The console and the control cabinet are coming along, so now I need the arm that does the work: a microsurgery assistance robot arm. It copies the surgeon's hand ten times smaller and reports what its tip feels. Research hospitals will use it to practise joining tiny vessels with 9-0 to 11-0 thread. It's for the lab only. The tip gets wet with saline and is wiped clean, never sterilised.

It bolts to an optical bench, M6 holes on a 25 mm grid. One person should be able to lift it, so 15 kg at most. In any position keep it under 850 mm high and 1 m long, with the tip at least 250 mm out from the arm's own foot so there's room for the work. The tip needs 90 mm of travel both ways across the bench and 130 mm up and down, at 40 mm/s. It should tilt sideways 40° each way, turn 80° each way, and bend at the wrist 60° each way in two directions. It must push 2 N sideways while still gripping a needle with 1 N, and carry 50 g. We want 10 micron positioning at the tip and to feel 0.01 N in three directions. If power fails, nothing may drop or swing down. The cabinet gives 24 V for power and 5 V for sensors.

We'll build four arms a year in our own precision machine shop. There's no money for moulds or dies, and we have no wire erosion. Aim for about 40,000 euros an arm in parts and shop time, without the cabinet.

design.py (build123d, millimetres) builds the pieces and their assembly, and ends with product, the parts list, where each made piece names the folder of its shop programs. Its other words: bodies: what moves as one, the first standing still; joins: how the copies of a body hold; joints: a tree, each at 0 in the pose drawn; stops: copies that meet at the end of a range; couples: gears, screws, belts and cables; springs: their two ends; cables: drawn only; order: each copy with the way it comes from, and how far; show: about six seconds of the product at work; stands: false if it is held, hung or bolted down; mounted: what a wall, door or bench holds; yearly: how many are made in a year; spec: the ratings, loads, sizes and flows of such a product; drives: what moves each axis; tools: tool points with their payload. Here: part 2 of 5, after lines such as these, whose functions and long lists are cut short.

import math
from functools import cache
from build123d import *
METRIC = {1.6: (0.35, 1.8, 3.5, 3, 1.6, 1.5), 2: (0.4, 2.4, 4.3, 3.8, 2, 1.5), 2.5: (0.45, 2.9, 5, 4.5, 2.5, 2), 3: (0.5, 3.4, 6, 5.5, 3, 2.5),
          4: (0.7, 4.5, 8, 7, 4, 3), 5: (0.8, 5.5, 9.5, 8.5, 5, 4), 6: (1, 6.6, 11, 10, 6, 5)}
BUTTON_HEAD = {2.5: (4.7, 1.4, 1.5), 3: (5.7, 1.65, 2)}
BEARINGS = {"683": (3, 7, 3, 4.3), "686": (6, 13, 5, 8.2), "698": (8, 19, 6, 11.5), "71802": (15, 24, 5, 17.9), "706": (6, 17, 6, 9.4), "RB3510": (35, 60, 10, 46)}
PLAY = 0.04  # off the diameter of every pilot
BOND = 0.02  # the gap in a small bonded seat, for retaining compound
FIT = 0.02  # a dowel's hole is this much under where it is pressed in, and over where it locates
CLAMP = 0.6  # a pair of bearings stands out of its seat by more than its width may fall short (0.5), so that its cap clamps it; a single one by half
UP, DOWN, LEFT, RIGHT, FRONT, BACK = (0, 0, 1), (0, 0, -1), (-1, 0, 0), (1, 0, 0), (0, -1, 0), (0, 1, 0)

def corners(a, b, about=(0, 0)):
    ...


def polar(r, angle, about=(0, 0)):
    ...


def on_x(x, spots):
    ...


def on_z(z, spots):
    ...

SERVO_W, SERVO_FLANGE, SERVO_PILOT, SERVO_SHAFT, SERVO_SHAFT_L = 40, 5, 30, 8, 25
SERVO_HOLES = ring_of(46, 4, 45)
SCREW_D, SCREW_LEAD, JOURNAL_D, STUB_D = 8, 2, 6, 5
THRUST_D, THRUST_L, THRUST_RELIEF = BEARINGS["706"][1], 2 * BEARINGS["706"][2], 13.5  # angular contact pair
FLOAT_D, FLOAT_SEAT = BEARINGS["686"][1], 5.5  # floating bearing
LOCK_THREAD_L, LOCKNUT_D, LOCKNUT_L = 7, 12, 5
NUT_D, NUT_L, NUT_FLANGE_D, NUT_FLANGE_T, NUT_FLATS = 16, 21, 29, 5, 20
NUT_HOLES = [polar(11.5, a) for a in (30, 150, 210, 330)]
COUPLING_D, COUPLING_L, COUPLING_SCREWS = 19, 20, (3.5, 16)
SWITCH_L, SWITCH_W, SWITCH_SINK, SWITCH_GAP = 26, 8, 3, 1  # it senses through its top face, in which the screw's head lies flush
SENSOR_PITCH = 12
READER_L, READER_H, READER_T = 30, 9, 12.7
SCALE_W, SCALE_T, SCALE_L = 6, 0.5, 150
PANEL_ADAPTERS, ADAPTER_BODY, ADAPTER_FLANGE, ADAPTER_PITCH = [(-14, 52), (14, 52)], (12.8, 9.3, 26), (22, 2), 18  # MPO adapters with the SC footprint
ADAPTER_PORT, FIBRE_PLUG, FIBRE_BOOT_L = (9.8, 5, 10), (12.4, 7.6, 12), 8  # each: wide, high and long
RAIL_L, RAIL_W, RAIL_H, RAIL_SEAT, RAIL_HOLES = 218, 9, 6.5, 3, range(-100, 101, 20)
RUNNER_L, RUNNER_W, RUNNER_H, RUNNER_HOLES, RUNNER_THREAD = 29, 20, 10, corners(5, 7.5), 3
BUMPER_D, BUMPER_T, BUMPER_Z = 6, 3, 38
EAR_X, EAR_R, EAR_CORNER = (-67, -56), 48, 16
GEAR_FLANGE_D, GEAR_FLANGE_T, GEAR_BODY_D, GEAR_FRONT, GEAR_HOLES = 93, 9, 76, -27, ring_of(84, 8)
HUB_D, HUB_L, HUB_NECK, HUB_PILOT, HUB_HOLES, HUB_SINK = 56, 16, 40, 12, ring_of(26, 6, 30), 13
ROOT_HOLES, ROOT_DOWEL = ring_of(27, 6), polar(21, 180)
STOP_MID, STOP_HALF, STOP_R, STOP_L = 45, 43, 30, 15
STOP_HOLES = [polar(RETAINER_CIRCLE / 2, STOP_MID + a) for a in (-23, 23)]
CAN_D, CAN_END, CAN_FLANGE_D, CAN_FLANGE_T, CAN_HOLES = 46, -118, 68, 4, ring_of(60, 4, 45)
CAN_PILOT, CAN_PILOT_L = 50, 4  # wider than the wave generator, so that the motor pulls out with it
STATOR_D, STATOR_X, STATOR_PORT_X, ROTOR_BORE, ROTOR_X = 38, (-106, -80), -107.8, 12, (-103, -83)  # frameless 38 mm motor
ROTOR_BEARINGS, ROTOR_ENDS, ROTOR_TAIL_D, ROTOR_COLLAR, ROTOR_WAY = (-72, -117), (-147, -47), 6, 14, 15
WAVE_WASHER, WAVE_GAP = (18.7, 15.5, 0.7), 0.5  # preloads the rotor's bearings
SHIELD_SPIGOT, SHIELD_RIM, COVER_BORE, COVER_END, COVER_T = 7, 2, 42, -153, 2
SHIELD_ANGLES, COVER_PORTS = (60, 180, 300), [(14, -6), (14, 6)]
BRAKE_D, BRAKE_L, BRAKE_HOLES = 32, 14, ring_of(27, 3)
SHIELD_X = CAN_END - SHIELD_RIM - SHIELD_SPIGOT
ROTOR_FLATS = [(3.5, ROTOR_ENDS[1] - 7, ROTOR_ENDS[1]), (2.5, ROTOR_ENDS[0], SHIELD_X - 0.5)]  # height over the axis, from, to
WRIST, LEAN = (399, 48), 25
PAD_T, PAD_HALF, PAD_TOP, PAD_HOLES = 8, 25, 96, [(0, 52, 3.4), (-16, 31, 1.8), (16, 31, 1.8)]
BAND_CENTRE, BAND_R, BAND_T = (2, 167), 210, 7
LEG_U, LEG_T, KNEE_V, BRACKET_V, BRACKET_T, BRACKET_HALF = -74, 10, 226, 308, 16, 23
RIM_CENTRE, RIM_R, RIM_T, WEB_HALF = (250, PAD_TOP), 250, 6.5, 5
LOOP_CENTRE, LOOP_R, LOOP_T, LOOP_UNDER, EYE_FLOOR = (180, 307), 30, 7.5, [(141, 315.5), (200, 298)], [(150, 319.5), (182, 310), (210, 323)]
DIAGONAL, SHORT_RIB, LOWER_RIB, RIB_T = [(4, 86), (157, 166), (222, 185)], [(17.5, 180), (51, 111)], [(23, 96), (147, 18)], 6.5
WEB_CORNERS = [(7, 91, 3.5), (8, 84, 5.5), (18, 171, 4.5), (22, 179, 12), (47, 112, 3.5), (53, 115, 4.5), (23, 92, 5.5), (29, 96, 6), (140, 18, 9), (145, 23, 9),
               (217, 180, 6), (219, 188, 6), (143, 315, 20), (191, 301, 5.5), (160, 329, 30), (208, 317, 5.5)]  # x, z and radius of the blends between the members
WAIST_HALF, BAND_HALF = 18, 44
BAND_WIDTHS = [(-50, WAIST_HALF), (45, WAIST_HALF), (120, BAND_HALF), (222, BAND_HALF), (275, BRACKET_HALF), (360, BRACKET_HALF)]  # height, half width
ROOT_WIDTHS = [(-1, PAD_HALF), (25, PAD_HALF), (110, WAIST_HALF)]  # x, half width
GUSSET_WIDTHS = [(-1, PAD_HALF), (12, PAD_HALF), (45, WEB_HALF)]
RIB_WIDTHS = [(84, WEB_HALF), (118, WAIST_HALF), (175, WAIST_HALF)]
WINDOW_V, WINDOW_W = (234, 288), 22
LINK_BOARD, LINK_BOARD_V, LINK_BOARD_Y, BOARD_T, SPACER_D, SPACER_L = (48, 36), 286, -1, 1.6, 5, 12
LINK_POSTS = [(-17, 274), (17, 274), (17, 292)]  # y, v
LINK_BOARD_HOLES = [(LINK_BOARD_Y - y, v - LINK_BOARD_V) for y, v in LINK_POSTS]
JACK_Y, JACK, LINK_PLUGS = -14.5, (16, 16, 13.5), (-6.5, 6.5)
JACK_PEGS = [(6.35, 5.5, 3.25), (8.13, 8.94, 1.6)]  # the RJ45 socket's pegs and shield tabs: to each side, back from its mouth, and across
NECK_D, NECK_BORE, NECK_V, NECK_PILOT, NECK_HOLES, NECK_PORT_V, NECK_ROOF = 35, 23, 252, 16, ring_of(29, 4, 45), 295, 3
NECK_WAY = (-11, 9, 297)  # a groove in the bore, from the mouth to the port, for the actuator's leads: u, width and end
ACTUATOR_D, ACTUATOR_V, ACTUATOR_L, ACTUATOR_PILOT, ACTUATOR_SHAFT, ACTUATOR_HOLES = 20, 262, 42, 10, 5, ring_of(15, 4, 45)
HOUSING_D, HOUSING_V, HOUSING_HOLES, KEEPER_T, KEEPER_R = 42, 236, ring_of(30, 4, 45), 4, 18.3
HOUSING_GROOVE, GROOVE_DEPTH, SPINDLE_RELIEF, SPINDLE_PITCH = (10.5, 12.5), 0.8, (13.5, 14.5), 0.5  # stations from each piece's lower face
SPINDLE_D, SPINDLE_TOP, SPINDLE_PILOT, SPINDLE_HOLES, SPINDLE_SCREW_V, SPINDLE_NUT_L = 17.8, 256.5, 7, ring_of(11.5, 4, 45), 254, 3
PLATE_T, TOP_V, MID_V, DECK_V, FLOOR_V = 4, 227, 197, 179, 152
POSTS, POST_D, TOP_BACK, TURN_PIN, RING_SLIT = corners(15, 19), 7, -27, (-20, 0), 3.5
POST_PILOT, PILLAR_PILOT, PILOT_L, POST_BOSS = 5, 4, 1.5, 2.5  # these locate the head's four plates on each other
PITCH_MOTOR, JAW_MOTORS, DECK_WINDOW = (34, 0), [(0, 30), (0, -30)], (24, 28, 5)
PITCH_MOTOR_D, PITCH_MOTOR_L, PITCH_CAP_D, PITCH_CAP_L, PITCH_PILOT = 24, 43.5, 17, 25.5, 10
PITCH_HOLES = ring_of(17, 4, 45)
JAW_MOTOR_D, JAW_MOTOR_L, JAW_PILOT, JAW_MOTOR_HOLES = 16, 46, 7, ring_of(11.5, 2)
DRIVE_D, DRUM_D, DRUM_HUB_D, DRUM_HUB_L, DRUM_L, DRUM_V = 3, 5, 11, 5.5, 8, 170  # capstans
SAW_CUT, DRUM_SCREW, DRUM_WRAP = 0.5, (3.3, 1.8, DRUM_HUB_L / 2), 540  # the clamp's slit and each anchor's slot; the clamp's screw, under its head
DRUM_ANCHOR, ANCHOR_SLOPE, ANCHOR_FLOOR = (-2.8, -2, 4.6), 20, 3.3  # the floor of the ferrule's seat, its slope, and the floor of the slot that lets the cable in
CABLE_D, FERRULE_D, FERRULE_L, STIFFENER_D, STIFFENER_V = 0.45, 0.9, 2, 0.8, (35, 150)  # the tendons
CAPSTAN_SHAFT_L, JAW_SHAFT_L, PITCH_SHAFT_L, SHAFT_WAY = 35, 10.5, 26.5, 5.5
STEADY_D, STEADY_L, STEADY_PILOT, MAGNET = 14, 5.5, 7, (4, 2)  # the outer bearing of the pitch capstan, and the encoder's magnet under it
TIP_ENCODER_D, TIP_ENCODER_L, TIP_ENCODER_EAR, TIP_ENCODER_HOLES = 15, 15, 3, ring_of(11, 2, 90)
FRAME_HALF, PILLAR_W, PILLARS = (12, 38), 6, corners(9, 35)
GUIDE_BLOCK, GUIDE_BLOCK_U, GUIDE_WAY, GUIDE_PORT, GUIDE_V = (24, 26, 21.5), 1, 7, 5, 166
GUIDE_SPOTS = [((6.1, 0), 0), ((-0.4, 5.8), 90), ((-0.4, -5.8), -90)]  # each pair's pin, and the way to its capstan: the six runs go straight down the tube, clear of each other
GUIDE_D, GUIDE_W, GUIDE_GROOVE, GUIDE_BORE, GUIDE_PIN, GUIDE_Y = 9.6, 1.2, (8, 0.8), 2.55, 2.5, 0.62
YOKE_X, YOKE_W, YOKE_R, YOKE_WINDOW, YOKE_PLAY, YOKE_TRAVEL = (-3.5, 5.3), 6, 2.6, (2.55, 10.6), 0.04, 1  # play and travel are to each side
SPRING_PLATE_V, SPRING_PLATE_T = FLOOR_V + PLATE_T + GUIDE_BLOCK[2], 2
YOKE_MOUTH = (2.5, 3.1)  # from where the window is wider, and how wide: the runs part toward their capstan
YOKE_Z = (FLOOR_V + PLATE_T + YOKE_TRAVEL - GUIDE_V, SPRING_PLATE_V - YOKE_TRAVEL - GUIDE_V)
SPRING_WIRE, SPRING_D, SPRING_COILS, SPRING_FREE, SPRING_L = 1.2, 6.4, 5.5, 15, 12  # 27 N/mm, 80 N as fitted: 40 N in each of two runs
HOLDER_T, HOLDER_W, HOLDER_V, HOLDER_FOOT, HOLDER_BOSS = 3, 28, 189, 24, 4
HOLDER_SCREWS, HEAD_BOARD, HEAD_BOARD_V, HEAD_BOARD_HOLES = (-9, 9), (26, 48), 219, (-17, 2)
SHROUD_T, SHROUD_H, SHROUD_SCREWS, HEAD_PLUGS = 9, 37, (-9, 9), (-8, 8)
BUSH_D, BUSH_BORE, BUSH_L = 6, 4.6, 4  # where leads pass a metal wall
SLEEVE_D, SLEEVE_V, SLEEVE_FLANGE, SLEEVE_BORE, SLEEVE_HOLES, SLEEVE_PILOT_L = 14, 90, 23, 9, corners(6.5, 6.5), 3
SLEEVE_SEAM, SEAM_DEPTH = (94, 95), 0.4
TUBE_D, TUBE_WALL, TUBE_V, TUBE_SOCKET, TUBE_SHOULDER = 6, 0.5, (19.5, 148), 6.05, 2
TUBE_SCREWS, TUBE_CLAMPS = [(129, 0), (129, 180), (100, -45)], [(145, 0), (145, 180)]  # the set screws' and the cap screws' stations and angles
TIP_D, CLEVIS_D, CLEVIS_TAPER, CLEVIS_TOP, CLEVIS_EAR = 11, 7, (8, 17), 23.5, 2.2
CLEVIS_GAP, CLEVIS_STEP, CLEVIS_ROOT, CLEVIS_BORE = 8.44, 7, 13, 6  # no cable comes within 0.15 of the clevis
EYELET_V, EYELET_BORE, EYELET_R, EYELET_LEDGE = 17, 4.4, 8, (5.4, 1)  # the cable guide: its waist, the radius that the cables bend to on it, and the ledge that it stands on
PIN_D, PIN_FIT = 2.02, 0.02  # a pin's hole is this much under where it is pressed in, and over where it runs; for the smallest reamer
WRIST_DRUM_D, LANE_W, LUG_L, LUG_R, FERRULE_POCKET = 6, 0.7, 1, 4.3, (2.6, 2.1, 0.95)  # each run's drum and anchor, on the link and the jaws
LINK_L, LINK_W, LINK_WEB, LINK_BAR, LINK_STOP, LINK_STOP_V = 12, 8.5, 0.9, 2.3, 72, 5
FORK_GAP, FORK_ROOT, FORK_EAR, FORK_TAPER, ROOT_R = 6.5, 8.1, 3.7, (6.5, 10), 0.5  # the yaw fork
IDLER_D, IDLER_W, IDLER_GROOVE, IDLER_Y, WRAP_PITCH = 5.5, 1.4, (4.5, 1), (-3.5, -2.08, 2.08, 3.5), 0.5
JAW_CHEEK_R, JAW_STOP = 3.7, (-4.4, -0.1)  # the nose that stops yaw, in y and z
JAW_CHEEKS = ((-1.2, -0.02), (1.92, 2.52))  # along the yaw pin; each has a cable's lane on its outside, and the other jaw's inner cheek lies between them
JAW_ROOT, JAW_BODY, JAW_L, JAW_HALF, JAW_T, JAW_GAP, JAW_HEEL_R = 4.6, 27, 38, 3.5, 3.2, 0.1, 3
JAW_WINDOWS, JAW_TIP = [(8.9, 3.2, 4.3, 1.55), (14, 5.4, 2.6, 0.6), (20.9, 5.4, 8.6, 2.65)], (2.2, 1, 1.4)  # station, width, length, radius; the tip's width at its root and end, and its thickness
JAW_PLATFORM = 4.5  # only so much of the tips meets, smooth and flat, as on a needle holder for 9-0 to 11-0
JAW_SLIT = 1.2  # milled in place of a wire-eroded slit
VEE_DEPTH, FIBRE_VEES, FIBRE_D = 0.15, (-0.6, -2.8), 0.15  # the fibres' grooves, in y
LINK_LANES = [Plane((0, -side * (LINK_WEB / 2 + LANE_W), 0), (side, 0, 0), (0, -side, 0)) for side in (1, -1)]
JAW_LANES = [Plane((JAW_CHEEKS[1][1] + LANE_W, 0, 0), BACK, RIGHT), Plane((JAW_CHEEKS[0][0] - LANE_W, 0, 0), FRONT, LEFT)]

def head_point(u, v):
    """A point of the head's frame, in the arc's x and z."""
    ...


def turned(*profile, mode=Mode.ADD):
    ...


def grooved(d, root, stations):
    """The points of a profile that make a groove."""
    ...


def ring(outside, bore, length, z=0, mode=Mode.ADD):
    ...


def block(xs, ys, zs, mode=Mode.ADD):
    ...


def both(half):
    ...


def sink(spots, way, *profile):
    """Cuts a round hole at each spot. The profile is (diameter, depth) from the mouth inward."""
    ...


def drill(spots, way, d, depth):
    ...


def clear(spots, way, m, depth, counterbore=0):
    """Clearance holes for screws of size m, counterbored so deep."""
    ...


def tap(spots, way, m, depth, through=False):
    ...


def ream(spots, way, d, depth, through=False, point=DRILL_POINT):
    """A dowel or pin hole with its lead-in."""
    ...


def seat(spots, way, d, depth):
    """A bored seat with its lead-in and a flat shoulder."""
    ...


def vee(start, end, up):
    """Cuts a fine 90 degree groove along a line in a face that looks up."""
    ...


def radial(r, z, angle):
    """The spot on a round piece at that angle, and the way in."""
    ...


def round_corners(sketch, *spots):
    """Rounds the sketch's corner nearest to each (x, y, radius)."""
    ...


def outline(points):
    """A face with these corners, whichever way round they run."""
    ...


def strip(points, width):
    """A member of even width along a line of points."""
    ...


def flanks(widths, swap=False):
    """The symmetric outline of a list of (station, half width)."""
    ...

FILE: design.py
def make_stop_block():
    with BuildPart() as p:
        with BuildSketch() as plan:
            Circle(GEAR_BODY_D / 2)
            Circle(STOP_R, mode=Mode.SUBTRACT)
            add(outline([(0, 0), polar(GEAR_BODY_D, STOP_MID - STOP_HALF), polar(GEAR_BODY_D, STOP_MID + STOP_HALF)]), mode=Mode.INTERSECT)
            fillet(plan.vertices(), 1)
        extrude(amount=STOP_L)
        clear(on_z(STOP_L, STOP_HOLES), DOWN, 3, STOP_L)
    return p.part


def make_motor_can():
    """Its origin is in the face that lies on the ear."""
    end, shoulder, bearing = CAN_END - EAR_X[0], STATOR_X[1] - EAR_X[0], ROTOR_BEARINGS[0] - EAR_X[0]
    _, outside, width, _ = BEARINGS["698"]
    with BuildPart() as p:
        turned((CAN_D, end, 0.3), (CAN_D, -CAN_FLANGE_T), (CAN_FLANGE_D, -CAN_FLANGE_T, 0.3), (CAN_FLANGE_D, 0, 0.3), (CAN_PILOT - PLAY, 0), (CAN_PILOT - PLAY, CAN_PILOT_L, 0.8),
               (ROTOR_WAY, CAN_PILOT_L), (ROTOR_WAY, bearing + width), (outside, bearing + width), (outside, bearing, 0.3), (STATOR_D - 4, bearing), (STATOR_D - 4, shoulder),
               (STATOR_D, shoulder), (STATOR_D, end, 0.5))
        clear(on_z(0, CAN_HOLES), DOWN, 3, CAN_FLANGE_T)
        for angle in SHIELD_ANGLES:
            clear(*radial(CAN_D / 2, end + SHIELD_SPIGOT / 2, angle), 2.5, 5)
        drill(*radial(CAN_D / 2, STATOR_PORT_X - EAR_X[0], 0), BUSH_D, 5)
    return p.part


def make_end_shield():
    top, (_, outside, width, _) = 2 * SHIELD_SPIGOT + SHIELD_RIM, BEARINGS["698"]
    with BuildPart() as p:
        turned((ROTOR_WAY, 0), (COVER_BORE - PLAY, 0, 0.5), (COVER_BORE - PLAY, SHIELD_SPIGOT), (CAN_D, SHIELD_SPIGOT), (CAN_D, top - SHIELD_SPIGOT),
               (STATOR_D - PLAY, top - SHIELD_SPIGOT), (STATOR_D - PLAY, top, 0.5), (outside, top, 0.3), (outside, top - width - WAVE_GAP), (ROTOR_WAY, top - width - WAVE_GAP))
        tap(on_z(0, BRAKE_HOLES), UP, 2, 7)
        for angle in SHIELD_ANGLES:
            tap(*radial(COVER_BORE / 2, SHIELD_SPIGOT / 2, angle), 2.5, 5)
            tap(*radial(STATOR_D / 2, top - SHIELD_SPIGOT / 2, angle), 2.5, 5)
    return p.part


def make_motor_cover():
    top = CAN_END - SHIELD_RIM - COVER_END
    with BuildPart() as p:
        turned((0, 0), (CAN_D, 0, 1.5), (CAN_D, top, 0.3), (COVER_BORE, top, 0.3), (COVER_BORE, COVER_T), (0, COVER_T))
        drill(on_z(0, COVER_PORTS), UP, BUSH_D, COVER_T)
        for angle in SHIELD_ANGLES:
            clear(*radial(CAN_D / 2, top - SHIELD_SPIGOT / 2, angle), 2.5, 3)
    return p.part


def make_rotor_shaft():
    (tail, nose), (front, rear), (d, _, width, _) = ROTOR_ENDS, ROTOR_BEARINGS, BEARINGS["698"]
    with BuildPart() as p:
        turned((0, tail), (ROTOR_TAIL_D - 0.02, tail, 0.3), (ROTOR_TAIL_D - 0.02, SHIELD_X), (d, SHIELD_X, 0.3), (d, rear + width), (ROTOR_BORE - PLAY, rear + width, 0.3),
               (ROTOR_BORE - PLAY, ROTOR_X[1]), (ROTOR_COLLAR, ROTOR_X[1]), (ROTOR_COLLAR, ROTOR_X[1] + 3), (11, ROTOR_X[1] + 3), (11, front), (d, front), (d, nose, 0.5), (0, nose))
        for height, *stations in ROTOR_FLATS:  # for the wave generator's screw and the brake's hub
            block((height, d), both(d), stations, Mode.SUBTRACT)
    return p.part


# ================================================================ arc
def band_side():
    """Root pad, lower rim, front band, leg and head bracket, seen from the side."""
    knee, (cx, cz) = head_point(LEG_U, KNEE_V), BAND_CENTRE
    leaves = math.degrees(math.atan2(knee[1] - cz, knee[0] - cx) - math.acos(BAND_R / math.dist(knee, BAND_CENTRE)))
    inner = BAND_R - BAND_T
    back = Edge.make_line(polar(inner, leaves, BAND_CENTRE), polar(200, leaves + 90, polar(inner, leaves, BAND_CENTRE)))
    crook = back.find_intersection_points(Edge.make_line(head_point(LEG_U - LEG_T, 0), head_point(LEG_U - LEG_T, BRACKET_V)))[0]
    heel = PAD_T, cz - math.sqrt(inner**2 - (PAD_T - cx) ** 2)
    armpit, shoulder = head_point(LEG_U, BRACKET_V), head_point(LEG_U - LEG_T, BRACKET_V + BRACKET_T)
    with BuildSketch() as side:
        with BuildLine():
            Polyline(heel, (PAD_T, PAD_TOP - 12), (0, PAD_TOP - 12), (0, cz - BAND_R), (cx, cz - BAND_R))
            RadiusArc((cx, cz - BAND_R), polar(BAND_R, leaves, BAND_CENTRE), -BAND_R)
            Polyline(polar(BAND_R, leaves, BAND_CENTRE), knee, armpit, head_point(BRACKET_HALF, BRACKET_V), head_point(BRACKET_HALF, BRACKET_V + BRACKET_T),
                     shoulder, crook, polar(inner, leaves, BAND_CENTRE))
            RadiusArc(polar(inner, leaves, BAND_CENTRE), heel, inner)
        make_face()
        round_corners(side, (*knee, 20), (*armpit, 12), (*shoulder, 14), (crook.X, crook.Y, 12), (*heel, 5.5))
    return side.sketch


def web_side():
    """The band with the upper rim, the loop and the ribs, seen from the side."""
    with BuildSketch() as rim:
        with Locations(RIM_CENTRE):
            Circle(RIM_R)
            Circle(RIM_R - RIM_T, mode=Mode.SUBTRACT)
        add(outline([(-1, PAD_TOP - 10), (LOOP_CENTRE[0] - 14, PAD_TOP - 10), (LOOP_CENTRE[0] - 14, 360), (-1, 360)]), mode=Mode.INTERSECT)
    with BuildSketch() as loop:
        with Locations(LOOP_CENTRE):
            Circle(LOOP_R)
        add(outline([*LOOP_UNDER, (LOOP_CENTRE[0] - 14, 330)]))
        add(outline([*LOOP_UNDER, head_point(-50, BRACKET_V + 8), (220, 345), (LOOP_UNDER[0][0], 345)]), mode=Mode.INTERSECT)
    with BuildSketch() as eye:
        with Locations(LOOP_CENTRE):
            Circle(LOOP_R - LOOP_T)
        add(outline([*EYE_FLOOR, (EYE_FLOOR[-1][0], 345), (EYE_FLOOR[0][0], 345)]), mode=Mode.INTERSECT)
        fillet(eye.vertices(), 4.5)
    with BuildSketch() as side:
        add(band_side())
        add(outline([(0, 70), (PAD_T, 70), (PAD_T, DIAGONAL[0][1] + 2), (PAD_T / 2, PAD_TOP), (0, PAD_TOP)]))
        for face in (rim.sketch, loop.sketch, strip(DIAGONAL, RIB_T), strip(SHORT_RIB, RIB_T), strip(LOWER_RIB, RIB_T)):
            add(face)
        add(eye.sketch, mode=Mode.SUBTRACT)
        round_corners(side, *WEB_CORNERS)
    return side.sketch


def make_arc():
    """Milled from one plate: a wide band, braced by a narrow web."""
    web, head = Plane.XZ * web_side(), Pos(WRIST[0], 0, WRIST[1]) * Rot(0, -LEAN, 0)
    with BuildPart() as band:
        extrude(Plane.YZ * flanks(BAND_WIDTHS, swap=True), amount=300, both=True)
        extrude(flanks(ROOT_WIDTHS), amount=PAD_TOP, both=True)
        extrude(Plane.XZ * band_side(), amount=BAND_HALF + 1, both=True, mode=Mode.INTERSECT)
    with BuildPart() as gusset:
        extrude(Plane.XZ * outline([(-1, 60), (60, 60), (60, 114), (16, 114), (9, PAD_TOP), (-1, PAD_TOP)]), amount=BAND_HALF, both=True)
        extrude(flanks(GUSSET_WIDTHS), amount=150, both=True, mode=Mode.INTERSECT)
        extrude(web, amount=BAND_HALF, both=True, mode=Mode.INTERSECT)
    with BuildPart() as rib:
        extrude(Plane.XY.offset(-5) * flanks(RIB_WIDTHS), amount=75, dir=UP)
        extrude(web, amount=BAND_HALF, both=True, mode=Mode.INTERSECT)
    with BuildPart() as nose:
        block((0, 2 * BRACKET_HALF), both(BAND_HALF), (BRACKET_V - 1, BRACKET_V + BRACKET_T + 1))
        ring(2 * BRACKET_HALF, 0, 2 * BRACKET_T, BRACKET_V - 2, Mode.SUBTRACT)
        with BuildSketch(Plane.YZ.offset(LEG_U - LEG_T / 2)):  # the leg's window, for the head's wires
            with Locations((0, sum(WINDOW_V) / 2)):
                SlotOverall(WINDOW_V[1] - WINDOW_V[0], WINDOW_W, rotation=90)
        extrude(amount=LEG_T, both=True)
    top, down, into_leg = BRACKET_V + BRACKET_T, (*polar(1, LEAN - 90),), polar(-1, LEAN)
    at = lambda u, y, v: (head * Pos(u, y, v)).position
    with BuildPart() as p:
        extrude(web, amount=WEB_HALF, both=True)
        add([band.part, gusset.part, rib.part])
        add(head * nose.part, mode=Mode.SUBTRACT)
        seat([at(0, 0, top)], (down[0], 0, down[1]), NECK_PILOT, BRACKET_T)
        clear([at(u, y, top) for u, y in NECK_HOLES], (down[0], 0, down[1]), 2.5, BRACKET_T, 1)
        tap([at(LEG_U, y, v) for y, v in LINK_POSTS], (into_leg[0], 0, into_leg[1]), 2.5, LEG_T, through=True)
        seat([(0, 0, 0)], RIGHT, HUB_PILOT, 5)
        clear([(0, -y, x) for x, y in ROOT_HOLES], RIGHT, 4, PAD_T)
        ream([(0, -ROOT_DOWEL[1], ROOT_DOWEL[0])], RIGHT, 3 + FIT, 4.5)
        for y, z, d in PAD_HOLES:
            drill([(0, y, z)], RIGHT, d, PAD_T)
    return p.part


def make_board_spacer():
    with BuildPart() as p:
        turned((METRIC[2.5][1], 0), (SPACER_D, 0, 0.3), (SPACER_D, SPACER_L, 0.3), (METRIC[2.5][1], SPACER_L))
    return p.part


def make_link_board():
    """Line driver of the head's encoders; x runs against the arc's y, y up the leg."""
    with BuildPart() as p:
        with BuildSketch():
            RectangleRounded(*LINK_BOARD, 1)
            with Locations(*LINK_BOARD_HOLES):
                Circle(2.7 / 2, mode=Mode.SUBTRACT)
            for half, back, d in JACK_PEGS:
                with Locations(*[(LINK_BOARD_Y - JACK_Y + x, LINK_BOARD[1] / 2 - back) for x in both(half)]):
                    Circle(d / 2, mode=Mode.SUBTRACT)
        extrude(amount=BOARD_T)
    return p.part


# ================================================================ head
def make_neck():
    top = BRACKET_V - NECK_V
    with BuildPart() as p:
        turned((NECK_D, 0, 0.5), (NECK_D, top, 0.5), (NECK_PILOT - PLAY, top), (NECK_PILOT - PLAY, top + BRACKET_T - 0.5, 0.5), (0, top + BRACKET_T - 0.5),
               (0, top - NECK_ROOF), (NECK_BORE, top - NECK_ROOF), (NECK_BORE, 0, 0.5))
        with Locations((NECK_WAY[0], 0)):
            Cylinder(NECK_WAY[1] / 2, NECK_WAY[2] - NECK_V, align=(Align.CENTER, Align.CENTER, Align.MIN), mode=Mode.SUBTRACT)
        tap(on_z(top, NECK_HOLES), DOWN, 2.5, 6)
        tap(on_z(0, HOUSING_HOLES), UP, 2, 8)
        drill(*radial(NECK_D / 2, NECK_PORT_V - NECK_V, 180), BUSH_D, 7)
    return p.part


def make_spindle_housing():
    rim, top, (_, outside, width, _) = NECK_V - HOUSING_V, ACTUATOR_V - HOUSING_V, BEARINGS["71802"]
    with BuildPart() as p:
        turned((HOUSING_D, CLAMP, 0.3), *grooved(HOUSING_D, HOUSING_D - 2 * GROOVE_DEPTH, HOUSING_GROOVE), (HOUSING_D, rim, 0.5),
               (NECK_BORE - PLAY, rim), (NECK_BORE - PLAY, top, 0.5), (ACTUATOR_PILOT, top, 0.3), (ACTUATOR_PILOT, top - 3), (20.5, top - 3), (20.5, 2 * width),
               (outside, 2 * width), (outside, CLAMP, 0.3))
        clear(on_z(rim, HOUSING_HOLES), DOWN, 2, rim - CLAMP)
        clear(on_z(top, ACTUATOR_HOLES), DOWN, 2, 3)
        drill(*radial(NECK_BORE / 2, SPINDLE_SCREW_V - HOUSING_V, 0), 3.4, 2)  # for the key of the spindle's set screw
    return p.part


def make_bearing_keeper():
    """Clamps the R2 bearings; the ends of its relief stop the head's pin."""
    with BuildPart() as p:
        with BuildSketch():
            Circle(HOUSING_D / 2)
            add(outline([(0, 0), polar(HOUSING_D, 84), polar(2 * HOUSING_D, 180), polar(HOUSING_D, -84)]), mode=Mode.SUBTRACT)
            Circle(KEEPER_R)
            Circle(10.5, mode=Mode.SUBTRACT)
        extrude(amount=KEEPER_T)
        clear(on_z(0, HOUSING_HOLES), UP, 2, KEEPER_T, 2.2)
    return p.part


def make_spindle():
    """Its origin is in the face that the top plate is screwed to."""
    base, (d, _, width, _) = TOP_V + PLATE_T, BEARINGS["71802"]
    shoulder, top = HOUSING_V - base, SPINDLE_TOP - base
    nose = shoulder + 2 * width + SPINDLE_NUT_L + 0.5
    with BuildPart() as p:
        turned((ACTUATOR_SHAFT, -2), (SPINDLE_PILOT - PLAY, -2, 0.3), (SPINDLE_PILOT - PLAY, 0), (SPINDLE_D, 0, 0.3), (SPINDLE_D, shoulder), (d, shoulder),
               *grooved(d, d - 1, SPINDLE_RELIEF), (d, nose, 0.4), (12, nose), (12, top, 0.3), (ACTUATOR_SHAFT, top, 0.3))  # M15 x 0.5 above the relief
        tap(on_z(0, SPINDLE_HOLES), UP, 2, 4.6)
        tap(*radial(6, SPINDLE_SCREW_V - base, 0), 3, 4.5, through=True)
    return p.part


def make_top_plate():
    post_u, post_y = POSTS[-1]
    with BuildPart() as p:
        with BuildSketch() as plan:
            add(flanks([(TOP_BACK, HOLDER_W / 2), (-post_u - 4, post_y + 4.5), (post_u + 4, post_y + 4.5), (PITCH_MOTOR[0] + 6, PITCH_MOTOR_D / 2 - 1.6)]))
            fillet(plan.vertices().filter_by_position(Axis.X, -20, 20), 4)
            with Locations(PITCH_MOTOR):
                Circle(PITCH_MOTOR_D / 2)
                Circle(PITCH_CAP_D / 2 + 0.25, mode=Mode.SUBTRACT)
                Rectangle(PITCH_MOTOR_D, RING_SLIT, align=(Align.MIN, Align.CENTER), mode=Mode.SUBTRACT)  # passes the encoder's lead
            with Locations(*JAW_MOTORS):
                Circle(JAW_MOTOR_D / 2 + 1, mode=Mode.SUBTRACT)
        extrude(amount=PLATE_T)
        seat([(0, 0, PLATE_T)], DOWN, SPINDLE_PILOT, PLATE_T)
        clear(on_z(PLATE_T, SPINDLE_HOLES), DOWN, 2, PLATE_T)
        seat(on_z(0, POSTS), UP, POST_PILOT, PILOT_L + 0.2)
        clear(on_z(PLATE_T, POSTS), DOWN, 3, PLATE_T)
        ream(on_z(PLATE_T, [TURN_PIN]), DOWN, 3 - FIT, PLATE_T, through=True)
        tap([(TOP_BACK, y, PLATE_T / 2) for y in HOLDER_SCREWS], RIGHT, 2, 6)
    return p.part


def make_post(length):
    bore, pilot = METRIC[3][1], POST_PILOT - PLAY
    with BuildPart() as p:
        turned((bore, -PILOT_L), (pilot, -PILOT_L, 0.3), (pilot, 0), (POST_D, 0), (POST_D, length), (pilot, length), (pilot, length + PILOT_L, 0.3), (bore, length + PILOT_L))
    return p.part


def make_long_post():
    return make_post(TOP_V - MID_V - PLATE_T)


def make_short_post():
    return make_post(MID_V - DECK_V - PLATE_T)


def make_motor_deck():
    """Carries the two jaw motors."""
    (post_u, post_y), reach = POSTS[-1], JAW_MOTORS[0][1] + JAW_MOTOR_D / 2 + 1
    with BuildPart() as p:
        with BuildSketch() as plan:
            add(flanks([(-reach, 7), (-post_y - 2, post_u + 4), (post_y + 2, post_u + 4), (reach, 7)], swap=True))
            fillet(plan.vertices(), 5)
            RectangleRounded(*DECK_WINDOW, mode=Mode.SUBTRACT)
        extrude(amount=PLATE_T)
        seat(on_z(PLATE_T, JAW_MOTORS), DOWN, JAW_PILOT, PLATE_T)
        clear([(u + i, y + j, PLATE_T) for u, y in JAW_MOTORS for i, j in JAW_MOTOR_HOLES], DOWN, 2, PLATE_T)
        seat(on_z(PLATE_T, POSTS), DOWN, POST_PILOT, PLATE_T)
    return p.part


def make_capstan_deck():
    """Carries the pitch motor and the upper bearings of the jaw capstans."""
    (post_u, post_y), (half_u, half_y), (_, outside, width, _) = POSTS[-1], FRAME_HALF, BEARINGS["683"]
    with BuildPart() as p:
        with BuildSketch() as plan:
            add(outline([(-half_u, -half_y), (half_u, -half_y), (post_u + 4, -post_y - 2), (PITCH_MOTOR[0] + 8, -8.9), (PITCH_MOTOR[0] + 8, 8.9), (post_u + 4, post_y + 2),
                         (half_u, half_y), (-half_u, half_y), (-post_u - 4, post_y + 2), (-post_u - 4, -post_y - 2)]))
            fillet(plan.vertices().filter_by_position(Axis.X, -30, 15), 2)
            with Locations(PITCH_MOTOR):
                Circle(PITCH_MOTOR_D / 2)
            RectangleRounded(*DECK_WINDOW, mode=Mode.SUBTRACT)
        extrude(amount=PLATE_T)
        with BuildSketch():
            with Locations(*POSTS):
                Circle(POST_D / 2)
        extrude(amount=-POST_BOSS)
        seat(on_z(0, JAW_MOTORS), UP, outside + BOND, width)
        drill(on_z(0, JAW_MOTORS), UP, SHAFT_WAY, PLATE_T)
        seat(on_z(0, [PITCH_MOTOR]), UP, PITCH_PILOT, PLATE_T)
        clear([(PITCH_MOTOR[0] + i, j, 0) for i, j in PITCH_HOLES], UP, 2, PLATE_T)
        clear(on_z(0, PILLARS), UP, 2, PLATE_T)
        seat(on_z(0, PILLARS[::3]), UP, PILLAR_PILOT, PILOT_L + 0.2)
        tap(on_z(-POST_BOSS, POSTS), UP, 3, PLATE_T + POST_BOSS, through=True)
        seat(on_z(PLATE_T, POSTS), DOWN, POST_PILOT, PILOT_L + 0.2)
    return p.part


def make_pulley_frame():
    (half_u, half_y), (_, outside, width, _), top = FRAME_HALF, BEARINGS["683"], DECK_V - FLOOR_V
    with BuildPart() as p:
        with BuildSketch() as plan:
            RectangleRounded(2 * half_u, 2 * half_y, 1)
            with Locations((PITCH_MOTOR[0] / 2, 0)):
                SlotCenterToCenter(PITCH_MOTOR[0], TIP_ENCODER_D + 1.5)
            round_corners(plan, (half_u, 8, 4.5), (half_u, -8, 4.5))
        extrude(amount=PLATE_T)
        with BuildSketch():
            with Locations(*PILLARS):
                RectangleRounded(PILLAR_W, PILLAR_W, 1)
        extrude(amount=top)
        with BuildSketch():
            with Locations(*PILLARS[::3]):
                Circle((PILLAR_PILOT - PLAY) / 2)
        extrude(amount=top + PILOT_L)
        seat(on_z(PLATE_T, JAW_MOTORS), DOWN, outside + BOND, width)
        drill(on_z(PLATE_T, JAW_MOTORS), DOWN, SHAFT_WAY, PLATE_T)
        seat([(0, 0, PLATE_T)], DOWN, SLEEVE_BORE + 2, PLATE_T)
        clear(on_z(PLATE_T, SLEEVE_HOLES), DOWN, 2, PLATE_T)
        seat(on_z(PLATE_T, [PITCH_MOTOR]), DOWN, STEADY_PILOT, PLATE_T)
        clear([(PITCH_MOTOR[0] + i, j, PLATE_T) for i, j in TIP_ENCODER_HOLES], DOWN, 1.6, PLATE_T)
        tap(on_z(top, PILLARS[1:3]), DOWN, 2, 5)
        tap(on_z(top + PILOT_L, PILLARS[::3]), DOWN, 2, 5 + PILOT_L)
    return p.part


def make_steady():
    """Holds the outer bearing of the pitch capstan; the encoder's screws draw it down on the frame."""
    (_, outside, width, _), pilot = BEARINGS["683"], STEADY_PILOT - PLAY
    with BuildPart() as p:
        turned((SHAFT_WAY, -PILOT_L), (pilot, -PILOT_L, 0.3), (pilot, 0), (STEADY_D, 0, 0.3), (STEADY_D, STEADY_L, 0.5), (outside + BOND, STEADY_L, 0.3),
               (outside + BOND, STEADY_L - width), (SHAFT_WAY, STEADY_L - width))
        tap(on_z(0, TIP_ENCODER_HOLES), UP, 1.6, STEADY_L, through=True)
    return p.part


def yoke_plan(play=0):
    with BuildSketch() as plan:
        with Locations((sum(YOKE_X) / 2, 0)):
            RectangleRounded(YOKE_X[1] - YOKE_X[0] + 2 * play, YOKE_W + 2 * play, YOKE_R + play)
    return plan.sketch

def make_pulley_block():
    """Guides the three yokes, and keeps their pins in."""
    w, d, h = GUIDE_BLOCK
    port = GUIDE_V + (GUIDE_GROOVE[0] + CABLE_D) / 2 - FLOOR_V - PLATE_T
    with BuildPart() as p:
        with BuildSketch():
            with Locations((GUIDE_BLOCK_U, 0)):
                RectangleRounded(w, d, 2)
            for spot, angle in GUIDE_SPOTS:
                add(Pos(*spot) * Rot(0, 0, angle) * yoke_plan(YOKE_PLAY), mode=Mode.SUBTRACT)
        extrude(amount=h)
        drill([(0, 0, h)], DOWN, GUIDE_WAY, h)
        drill([(GUIDE_BLOCK_U + w / 2, 0, port)], LEFT, GUIDE_PORT, GUIDE_PORT)
        for ((u, _), _), y, way in zip(GUIDE_SPOTS[1:], (d / 2, -d / 2), (FRONT, BACK)):
            drill([(u, y, port)], way, GUIDE_PORT, GUIDE_PORT)
        tap(on_z(0, SLEEVE_HOLES), UP, 2, 5)
        tap(on_z(h, SLEEVE_HOLES[:2]), DOWN, 2, 5)
    return p.part


def make_pulley_yoke():
    """A stirrup round a pair of guide pulleys; its origin is on their pin. Its spring holds the sum of both runs at 80 N, however they bed in, and
    their difference, which is the drive, does not move it. At the drives' peak of 200 N mm they carry 71 and 9 N."""
    with BuildPart() as p:
        extrude(Plane.XY.offset(YOKE_Z[0]) * yoke_plan(), amount=YOKE_Z[1] - YOKE_Z[0])
        with BuildSketch(Plane.YZ):
            RectangleRounded(*YOKE_WINDOW, ROOT_R)
        extrude(amount=GUIDE_D, both=True, mode=Mode.SUBTRACT)
        with BuildSketch(Plane.YZ.offset(YOKE_MOUTH[0])):
            RectangleRounded(YOKE_MOUTH[1], YOKE_WINDOW[1], ROOT_R)
        extrude(amount=GUIDE_D, mode=Mode.SUBTRACT)
        drill([(0, -YOKE_W / 2, 0)], BACK, GUIDE_PIN + FIT, YOKE_W)
        tap([(0, 0, YOKE_Z[1])], DOWN, 3, 5.3)
    return p.part


def make_spring_plate():
    """Seats the three springs. It comes out through the decks' windows, and the yokes after it."""
    w, d, radius = DECK_WINDOW
    with BuildPart() as p:
        with BuildSketch():
            RectangleRounded(w - 1, d - 1, radius)
        extrude(amount=SPRING_PLATE_T)
        clear(on_z(SPRING_PLATE_T, [spot for spot, _ in GUIDE_SPOTS]), DOWN, 3, SPRING_PLATE_T)
        clear(on_z(SPRING_PLATE_T, SLEEVE_HOLES[:2]), DOWN, 2, SPRING_PLATE_T)
    return p.part


def make_yoke_spring():
    with BuildPart() as p:
        ring(SPRING_D, SPRING_D - 2 * SPRING_WIRE, SPRING_L)
    return p.part


def make_sheave(d, width, bore, groove):
    with BuildPart() as p:
        turned((bore, 0), (d, 0), *grooved(d, groove[0], [width / 2 + z for z in both(groove[1] / 2)]), (d, width), (bore, width))
    return p.part


def make_guide_pulley():
    return make_sheave(GUIDE_D, GUIDE_W, GUIDE_BORE, GUIDE_GROOVE)


def make_capstan_half():
    """A slit clamp with a drum. Two face each other on a shaft; they are turned against each other until their yoke floats, and drawn shut.

    The cable is laid into the slot from the drum's side, and its ferrule drawn into the seat from the rim, so a half stays on its shaft while a tendon is changed."""
    (x, y, z), way, depth = DRUM_ANCHOR, (0, *polar(1, ANCHOR_SLOPE)), 2 * FERRULE_L
    with BuildPart() as p:
        turned((DRIVE_D, 0, 0.2), (DRUM_HUB_D, 0, 0.2), (DRUM_HUB_D, DRUM_HUB_L, 0.2), (DRUM_D, DRUM_HUB_L), (DRUM_D, DRUM_L), (DRIVE_D, DRUM_L, 0.2))
        block((0, DRUM_HUB_D), both(SAW_CUT / 2), (0, DRUM_L), Mode.SUBTRACT)
        sink([DRUM_SCREW], BACK, (METRIC[2][2], 0), (METRIC[2][2], DRUM_HUB_D / 2))
        tap([DRUM_SCREW], FRONT, 2, DRUM_SCREW[1] + DRUM_HUB_D / 2, through=True)
        clear([DRUM_SCREW], FRONT, 2, DRUM_SCREW[1] + SAW_CUT / 2)
        drill([(x, *polar(-depth, ANCHOR_SLOPE, (y, z)))], way, FERRULE_D + 0.1, depth)
        block([x + i for i in both(SAW_CUT / 2)], both(DRUM_HUB_D), (ANCHOR_FLOOR, DRUM_L), Mode.SUBTRACT)
    return p.part


def make_board_holder():
    """Hangs on the top plate's edge. Its origin is in that face, at its lower end."""
    top = TOP_V + PLATE_T - HOLDER_V
    with BuildPart() as p:
        with BuildSketch(Plane.YZ):
            Rectangle(HOLDER_W, top, align=(Align.CENTER, Align.MIN))
        extrude(amount=-HOLDER_T)
        block((-HOLDER_FOOT, 0), both(HOLDER_W / 2), (0, PLATE_T))
        bosses = [(0, HEAD_BOARD_V - HOLDER_V + z) for z in HEAD_BOARD_HOLES]
        with BuildSketch(Plane.YZ):
            with Locations(*bosses):
                Circle(2.5)
        extrude(amount=-HOLDER_T - HOLDER_BOSS)
        tap(on_x(0, bosses), LEFT, 2, HOLDER_T + HOLDER_BOSS, through=True)
        clear([(-HOLDER_T, y, top - PLATE_T / 2) for y in HOLDER_SCREWS], RIGHT, 2, HOLDER_T)
        clear([(SHROUD_T / 2 - HOLDER_FOOT, y, 0) for y in SHROUD_SCREWS], UP, 2, PLATE_T)
    return p.part


def make_board_shroud():
    with BuildPart() as p:
        with BuildSketch(Plane.YZ):
            RectangleRounded(HOLDER_W, SHROUD_H, 1, align=(Align.CENTER, Align.MIN))
        extrude(amount=SHROUD_T / 2, both=True)
        with BuildSketch(Plane.YZ.offset(SHROUD_T / 2)):
            with Locations((0, 9)):
                RectangleRounded(HOLDER_W - 4, SHROUD_H, 3.2, align=(Align.CENTER, Align.MIN))
        extrude(amount=2 - SHROUD_T, mode=Mode.SUBTRACT)
        tap([(0, y, 0) for y in SHROUD_SCREWS], UP, 2, 5)
    return p.part


def make_head_board():
    """Chains the four encoders of the head onto one cable."""
    with BuildPart() as p:
        with BuildSketch():
            RectangleRounded(*HEAD_BOARD, 1)
            with Locations(*[(0, y) for y in HEAD_BOARD_HOLES]):
                Circle(2.2 / 2, mode=Mode.SUBTRACT)
        extrude(amount=BOARD_T)
    return p.part


# ================================================================ instrument
def make_sleeve():
    """The tube stands on a shoulder, which takes the pull of the cables."""
    top, socket, floor, way = FLOOR_V - SLEEVE_V, TUBE_V[1] - SLEEVE_V, TUBE_V[1] + TUBE_SHOULDER - SLEEVE_V, TUBE_D - 2 * TUBE_WALL
    with BuildPart() as p:
        turned((TUBE_SOCKET, 0, 0.3), (SLEEVE_D, 0, 1), *grooved(SLEEVE_D, SLEEVE_D - 2 * SEAM_DEPTH, [v - SLEEVE_V for v in SLEEVE_SEAM]),
               (SLEEVE_D, top - 2), (SLEEVE_FLANGE, top - 2, 0.3), (SLEEVE_FLANGE, top), (SLEEVE_BORE + 2 - PLAY, top),
               (SLEEVE_BORE + 2 - PLAY, top + SLEEVE_PILOT_L, 0.3), (SLEEVE_BORE, top + SLEEVE_PILOT_L), (SLEEVE_BORE, floor), (way, floor), (way, socket), (TUBE_SOCKET, socket))
        clear(on_z(top, SLEEVE_HOLES), DOWN, 2, 2)
        for m, screws in ((2.5, TUBE_SCREWS), (2, TUBE_CLAMPS)):
            for v, angle in screws:
                tap(*radial(SLEEVE_D / 2, v - SLEEVE_V, angle), m, SLEEVE_D / 2 - 2, through=True)
    return p.part


def make_shaft_tube():
    with BuildPart() as p:
        ring(TUBE_D, TUBE_D - 2 * TUBE_WALL, TUBE_V[1] - TUBE_V[0])
    return p.part


def make_cable_guide():
    """A hard, polished eyelet, clamped between the clevis and the tube's end. The six cables bend round its waist, and their ferrules pass through it."""
    length = TUBE_V[0] - EYELET_V
    with BuildPart() as p:
        turned((EYELET_BORE, 0), (TUBE_D, 0), (TUBE_D, length), (EYELET_BORE, length))
        with BuildSketch(Plane.XZ):
            Rectangle(TUBE_D / 2, length, align=Align.MIN)
            with Locations((EYELET_BORE / 2 + EYELET_R, length / 2)):
                Circle(EYELET_R, mode=Mode.SUBTRACT)
        revolve(axis=Axis.Z, mode=Mode.SUBTRACT)
    return p.part


def make_clevis():
    """Its origin is on the pitch pin, which turns in its ears. A second pin, which slips through the front ear and is pressed into the rear one, stops pitch."""
    way, ledge = EYELET_LEDGE[0], EYELET_V - EYELET_LEDGE[1]
    with BuildPart() as p:
        turned((CLEVIS_BORE, -CLEVIS_EAR), (TIP_D, -CLEVIS_EAR), (TIP_D, CLEVIS_TAPER[0]), (CLEVIS_D, CLEVIS_TAPER[1]), (CLEVIS_D, CLEVIS_TOP), (TUBE_SOCKET, CLEVIS_TOP, 0.1),
               (TUBE_SOCKET, EYELET_V), (way, EYELET_V), (way, ledge), (CLEVIS_BORE, ledge))
        with BuildSketch(Plane.XZ):
            with Locations((0, CLEVIS_ROOT)):
                Rectangle(2 * TIP_D, 2 * CLEVIS_ROOT, align=(Align.CENTER, Align.MAX))
                SlotCenterToCenter(2 * CLEVIS_ROOT, 2 * CLEVIS_EAR, rotation=90, mode=Mode.SUBTRACT)
        extrude(amount=TIP_D, both=True, mode=Mode.SUBTRACT)
        for gap, root in ((CLEVIS_GAP, CLEVIS_STEP), (CLEVIS_BORE + 0.1, CLEVIS_ROOT)):
            block(both(TIP_D), both(gap / 2), (-TIP_D, root), Mode.SUBTRACT)
        drill([(0, -TIP_D / 2, 0)], BACK, PIN_D + PIN_FIT, TIP_D)
        drill([(0, -TIP_D / 2, LINK_STOP_V)], BACK, PIN_D - PIN_FIT, TIP_D)
        drill([(0, -TIP_D / 2, LINK_STOP_V)], BACK, PIN_D + PIN_FIT, (TIP_D - CLEVIS_GAP) / 2)
    return p.part


def lane(face):
    """Adds one run's drum and anchor. The cable drops sideways into the slot between the drum and a lug, and its ferrule, in line with it, into the pocket
    behind them, where it bears on both. The piece next to it on the pin shuts them in."""
    (length, height, depth), slot = FERRULE_POCKET, -(WRIST_DRUM_D + SAW_CUT) / 2
    with BuildSketch(face) as drum:
        Circle(WRIST_DRUM_D / 2)
        with Locations((0, -LUG_R)):
            Rectangle(LUG_L, LUG_R + slot - SAW_CUT / 2, align=(Align.CENTER, Align.MIN))
    extrude(drum.sketch, amount=-LANE_W)
    with BuildSketch(face) as pocket:
        with Locations((-(LUG_L + length) / 2, slot)):
            RectangleRounded(length, height, ROOT_R + 0.05)
    extrude(pocket.sketch, amount=-depth, mode=Mode.SUBTRACT)


def make_wrist_link():
    """A web with a lane on each side, and a fork for the yaw pin. That pin slips through the first ear and is pressed into the second, which lies on the anvil.

    The web's shoulders stop pitch on the clevis's upper pin at 73.5 degrees, and the bar over the fork stops the jaws' noses at 75."""
    half, sweep, hub = LINK_W / 2, PIN_D / 2 + 0.1, LINK_WEB + 2 * LANE_W
    with BuildPart() as p:
        with BuildSketch(Plane.XZ):
            Circle(LINK_STOP_V - sweep)
            shoulder = half / math.tan(math.radians(LINK_STOP))
            add(outline([(0, 0), (half, shoulder), (half, -LUG_R), (-half, -LUG_R), (-half, shoulder)]))
            with Locations(*[polar(LINK_STOP_V, 90 + angle) for angle in both(LINK_STOP)]):
                Circle(sweep, mode=Mode.SUBTRACT)
        extrude(amount=LINK_WEB / 2, both=True)
        with BuildSketch(Plane.YZ):
            with Locations((0, -LINK_L)):
                Circle(FORK_EAR)
            add(flanks([(-LUG_R, LINK_BAR / 2), (-FORK_TAPER[0], LINK_BAR / 2), (-FORK_TAPER[1], FORK_EAR), (-LINK_L, FORK_EAR)], swap=True))
        extrude(amount=half, both=True)
        for face in LINK_LANES:
            lane(face)
        with BuildSketch(Plane.XZ):
            with Locations((0, -FORK_ROOT)):
                RectangleRounded(FORK_GAP, LINK_L, ROOT_R, align=(Align.CENTER, Align.MAX))
        extrude(amount=half, both=True, mode=Mode.SUBTRACT)
        for side in (-1, 1):  # lets the jaws' cables past the bar
            block(both(FORK_GAP / 2), (side * LINK_BAR / 2, side * half), (-LINK_L, -LUG_R), Mode.SUBTRACT)
        drill([(0, -hub / 2, 0)], BACK, PIN_D - PIN_FIT, hub)
        drill([(half, 0, -LINK_L)], LEFT, PIN_D - PIN_FIT, LINK_W)
        drill([(half, 0, -LINK_L)], LEFT, PIN_D + PIN_FIT, half - FORK_GAP / 2)
    return p.part


def make_wrist_idler():
    """Its groove takes one whole turn of a jaw's cable, which so cannot leave it, and which hardly loads the pin while the wrist is straight."""
    return make_sheave(IDLER_D, IDLER_W, PIN_D + PIN_FIT, IDLER_GROOVE)


def make_pin(length):
    with BuildPart() as p:
        turned((0, -length / 2), (PIN_D, -length / 2, 0.15), (PIN_D, length / 2, 0.15), (0, length / 2))
    return p.part


def make_wrist_pin():
    return make_pin(TIP_D)


def make_yaw_pin():
    return make_pin(LINK_W)


def make_jaw(side):
    """A hub of two cheeks that are spread along the yaw pin, a flexure, and a fine tip along one edge. Its origin is on the pin.

    The two lower windows are slit from opposite sides, so that the tip's force passes two thin bars in turn. Each bar has
    a fibre grating near each edge: their sums give the forces across and along the jaw, their differences the grip."""
    (root, end, thick), (inner, outer), back = JAW_TIP, JAW_CHEEKS, -JAW_GAP - JAW_T
    edge, tip = side * JAW_HALF, side * (JAW_HALF - root / 2)
    with BuildPart() as p:
        with BuildSketch(Plane.XZ.offset(JAW_GAP)) as face:
            add(flanks([(-JAW_BODY, JAW_HALF), (-JAW_ROOT, JAW_HALF)], swap=True))
            round_corners(face, (-edge, -JAW_BODY, JAW_HEEL_R))
            for (z, *window), slit in zip(JAW_WINDOWS, (None, Align.MIN, Align.MAX)):
                with Locations((0, -z)):
                    RectangleRounded(*window, mode=Mode.SUBTRACT)
                    if slit:
                        Rectangle(2 * JAW_HALF, JAW_SLIT, align=(slit, Align.CENTER), mode=Mode.SUBTRACT)
        extrude(amount=JAW_T)
        with BuildSketch(Plane.XZ):
            add(Pos(tip, 0) * flanks([(-JAW_L, end / 2), (-JAW_BODY, root / 2), (1 - JAW_BODY, root / 2)], swap=True))
        extrude(amount=thick)
        block(both(JAW_HALF), (-JAW_GAP, 0), (JAW_PLATFORM - JAW_L, -JAW_ROOT), Mode.SUBTRACT)
        with BuildSketch(Plane.YZ.offset(inner[0])):  # the cheeks, with the nose that stops yaw
            Circle(JAW_CHEEK_R)
            add(outline([(LUG_L / 2, JAW_STOP[1]), JAW_STOP, (back, -JAW_ROOT), (-JAW_GAP, -JAW_ROOT), (LUG_L / 2, -LUG_R)]))
        extrude(amount=outer[1] - inner[0])
        with BuildSketch(Plane.XZ):
            with Locations((inner[1], -JAW_ROOT - ROOT_R)):  # the root's radii lie beyond the other jaw's cheek
                RectangleRounded(outer[0] - inner[1], 3 * JAW_ROOT, ROOT_R, align=Align.MIN)
        extrude(amount=2 * JAW_T, both=True, mode=Mode.SUBTRACT)
        for face in JAW_LANES:
            lane(face)
        span = outer[1] - inner[0] + 2 * LANE_W
        drill([(outer[1] + LANE_W, 0, 0)], LEFT, PIN_D + PIN_FIT, span)  # too small to grind: it is reamed, and moves 0.002 as it hardens in air
        for x, y in [(x, y) for x in both(JAW_HALF) for y in FIBRE_VEES]:
            vee((x, y, -JAW_ROOT), (x, y, -JAW_L), (x, 0, 0))
    return p.part


def make_front_jaw():
    return make_jaw(-1)


def make_back_jaw():
    return make_jaw(1)


# ================================================================ bought parts, to their catalogue sizes
def socket(z, key, depth):
    with BuildSketch(Plane.XY.offset(z)) as hexagon:
        RegularPolygon(key / 2, 6, major_radius=False)
    extrude(hexagon.sketch, amount=-depth, mode=Mode.SUBTRACT)


@cache
def cap_screw(m, length):
    *_, head, height, key = METRIC[m]
    with BuildPart() as p:
        turned((0, -length), (m, -length, 0.12 * m), (m, 0), (head, 0), (head, height, 0.1 * m), (0, height))
        socket(height, key, 0.55 * height)
    return p.part


@cache
def button_screw(m, length):
    head, height, key = BUTTON_HEAD[m]
    with BuildPart() as p:
        turned((0, -length), (m, -length, 0.12 * m), (m, 0), (head, 0), (head, 0.2 * height), (0.8 * head, 0.65 * height), (0.45 * head, height), (0, height))
        socket(height, key, 0.65 * height)
    return p.part


@cache
def set_screw(m, length):
    with BuildPart() as p:
        turned((0, -length), (m, -length, 0.12 * m), (m, 0), (0, 0))
        socket(0, m / 2 - 0.05, 0.39 * length)
    return p.part


@cache
def dowel(d, length):
    with BuildPart() as p:
        turned((0, 0), (d, 0, 0.1 * d), (d, length, 0.1 * d), (0, length))
    return p.part


@cache
def plain_ring(outside, bore, length):
    with BuildPart() as p:
        ring(outside, bore, length)
    return p.part


@cache
def inner_ring(name):
    bore, _, width, land = BEARINGS[name]
    return plain_ring(land, bore, width)


@cache
def outer_ring(name):
    _, outside, width, land = BEARINGS[name]
    with BuildPart() as p:
        turned((land + 0.4, 0), (outside, 0, 0.2), (outside, width, 0.2), (land + 0.4, width))
    return p.part


@cache
def locknut(thread, outside, length, nose):
    with BuildPart() as p:
        turned((thread, 0), (nose, 0), (nose, 0.5), (outside, 0.5), (outside, length, 0.3), (thread, length))
        for side in (-1, 1):
            block((side * (outside / 2 - 0.8), side * outside), both(outside), (1, length), Mode.SUBTRACT)
    return p.part


@cache
def flatted_shaft(d, z0, z1, flat):
    """A shaft with a flat toward +x over the stretch given."""
    with BuildPart() as p:
        turned((0, z0), (d, z0, 0.2), (d, z1, 0.2), (0, z1))
        block((round(d) / 2 - 0.5, d), both(d), flat, Mode.SUBTRACT)
    return p.part


@cache
def make_bumper():
    with BuildPart() as p:
        turned((0, 0), (BUMPER_D, 0), (BUMPER_D - 1, -BUMPER_T), (0, -BUMPER_T))
    return p.part


@cache
def make_servo(length):
    """The flange is at z = 0, the shaft points up, and the two plugs lie toward +x."""
    with BuildPart() as p:
        with BuildSketch() as flange:
            Rectangle(SERVO_W, SERVO_W)
            chamfer(flange.vertices(), 1.5)
        extrude(amount=-length)
        with BuildSketch(Plane.XY.offset(-SERVO_FLANGE)):  # flutes for the screws' heads
            with Locations(*corners(SERVO_W / 2, SERVO_W / 2)):
                RectangleRounded(15.4, 15.4, 3.8)
        extrude(amount=-length, mode=Mode.SUBTRACT)
        ring(SERVO_PILOT - PLAY, 0, 2.5)
        for z in (-22, 10 - length):
            block((0, SERVO_W / 2 + 8), both(7), (z - 8, z + 8))
        drill([(0, 0, 2.5)], DOWN, SERVO_SHAFT + 0.1, 20)
        clear(on_z(0, SERVO_HOLES), DOWN, 4, SERVO_FLANGE)
    return p.part


def make_servo_shaft():
    return flatted_shaft(SERVO_SHAFT, -17.4, SERVO_SHAFT_L, (10, SERVO_SHAFT_L))


@cache
def make_ball_screw(length, stub, tail=0):
    """Its origin is at the shoulder that the thrust bearings lie on. tail: a longer end beyond the floating bearing, for a brake's disc."""
    end, top, slim = -THRUST_L - LOCK_THREAD_L - stub, length + FLOAT_SEAT, ROTOR_TAIL_D - 0.02
    nose = [(JOURNAL_D, top), (slim, top), (slim, top + tail, 0.3), (0, top + tail)] if tail else [(JOURNAL_D, top, 0.4), (0, top)]
    with BuildPart() as p:
        turned((0, end), (STUB_D, end, 0.3), (STUB_D, end + stub), (JOURNAL_D, end + stub, 0.4), (JOURNAL_D, 0), (SCREW_D, 0), (SCREW_D, length),
               (JOURNAL_D, length), *nose)
        block((STUB_D / 2 - 0.5, STUB_D), both(STUB_D), (end, end + stub - 1), Mode.SUBTRACT)
        if tail:  # the disc stands on the end of this flat
            block((2.5, JOURNAL_D), both(JOURNAL_D), (top + tail - 4.5, top + tail), Mode.SUBTRACT)
    return p.part


@cache
def make_ball_nut():
    with BuildPart() as p:
        with BuildSketch():
            Circle(NUT_FLANGE_D / 2)
            Rectangle(NUT_FLANGE_D, NUT_FLATS, mode=Mode.INTERSECT)
        extrude(amount=-NUT_FLANGE_T)
        ring(NUT_D - 0.02, 0, NUT_L)
        drill([(0, 0, NUT_L)], DOWN, SCREW_D + 0.1, NUT_L + NUT_FLANGE_T)
        clear(on_z(0, NUT_HOLES), DOWN, 3, NUT_FLANGE_T)
    return p.part


@cache
def make_coupling():
    with BuildPart() as p:
        turned((SERVO_SHAFT, 0), (COUPLING_D, 0, 0.4), (COUPLING_D, 7), (COUPLING_D - 2, 7), (COUPLING_D - 2, COUPLING_L - 7), (COUPLING_D, COUPLING_L - 7),
               (COUPLING_D, COUPLING_L, 0.4), (STUB_D, COUPLING_L), (STUB_D, COUPLING_L / 2), (SERVO_SHAFT, COUPLING_L / 2))
        for z in COUPLING_SCREWS:
            tap(*radial(COUPLING_D / 2, z, 0), 3, COUPLING_D / 2 - 1, through=True)
    return p.part


@cache
def make_guide_rail():
    with BuildPart() as p:
        with BuildSketch(Plane.YZ):
            Rectangle(RAIL_W, RAIL_H, align=(Align.CENTER, Align.MIN))
            with Locations((-RAIL_W / 2, 4.5), (RAIL_W / 2, 4.5)):
                Rectangle(1.4, 1.6, mode=Mode.SUBTRACT)
        extrude(amount=RAIL_L / 2, both=True)
        clear([(x, 0, RAIL_H) for x in RAIL_HOLES], DOWN, 3, RAIL_H, RAIL_H - RAIL_SEAT)
    return p.part


@cache
def make_runner():
    with BuildPart() as p:
        with BuildSketch(Plane.YZ):
            with Locations((0, 2)):
                Rectangle(RUNNER_W, RUNNER_H - 2, align=(Align.CENTER, Align.MIN))
            Rectangle(RAIL_W + 0.1, 2 * RAIL_H + 0.1, mode=Mode.SUBTRACT)
            with Locations((-RAIL_W / 2, 4.5), (RAIL_W / 2, 4.5)):
                Rectangle(1.3, 1.5)
        extrude(amount=RUNNER_L / 2, both=True)
        tap(on_z(RUNNER_H, RUNNER_HOLES), DOWN, 3, RUNNER_THREAD, through=True)
    return p.part


@cache
def make_limit_switch():
    with BuildPart() as p:
        with BuildSketch():
            RectangleRounded(SWITCH_L, SWITCH_W, 0.8)
        extrude(amount=SWITCH_W)
        clear([(0, 0, SWITCH_W)], DOWN, 3, SWITCH_W, SWITCH_SINK)
    return p.part


@cache
def make_read_head():
    with BuildPart() as p:
        with BuildSketch():
            RectangleRounded(READER_L, READER_H, 1)
        extrude(amount=READER_T)
        tap([(x, 0, 0) for x in both(SENSOR_PITCH / 2)], UP, 3, 9.5, through=True)
    return p.part


@cache
def make_scale(length):
    with BuildPart() as p:
        block(both(length / 2), both(SCALE_W / 2), (0, SCALE_T))
    return p.part


@cache
def make_panel_socket(thread, flange, before, behind):
    """The panel's outer face is at z = 0."""
    with BuildPart() as p:
        turned((0, -behind), (thread, -behind, 0.5), (thread, 0), (flange, 0), (flange, 2), (thread, 2), (thread, before, 0.3), (0.7 * thread, before),
               (0.7 * thread, -0.5 * thread), (0, -0.5 * thread))
    return p.part


@cache
def make_fibre_adapter():
    """The panel's outer face is at z = 0."""
    (w, h, length), (port_w, port_h, deep) = ADAPTER_BODY, ADAPTER_PORT
    with BuildPart() as p:
        block(both(w / 2), both(h / 2), both(length / 2))
        block(both(ADAPTER_FLANGE[0] / 2), both(h / 2), (0, ADAPTER_FLANGE[1]))
        for side in (-1, 1):
            inward = lambda *depths: [side * (length / 2 - depth) for depth in depths]
            block(both(port_w / 2), both(port_h / 2), inward(0, deep), Mode.SUBTRACT)
            block(both(1.3), (0, -side * (port_h / 2 + 0.9)), inward(0, deep), Mode.SUBTRACT)  # the keyway
            block(both(port_w / 2 + 0.7), both(1.7), inward(2, 8), Mode.SUBTRACT)  # takes the plug's latches
        clear([(x, 0, 0) for x in both(ADAPTER_PITCH / 2)], UP, 2, ADAPTER_FLANGE[1])
    return p.part
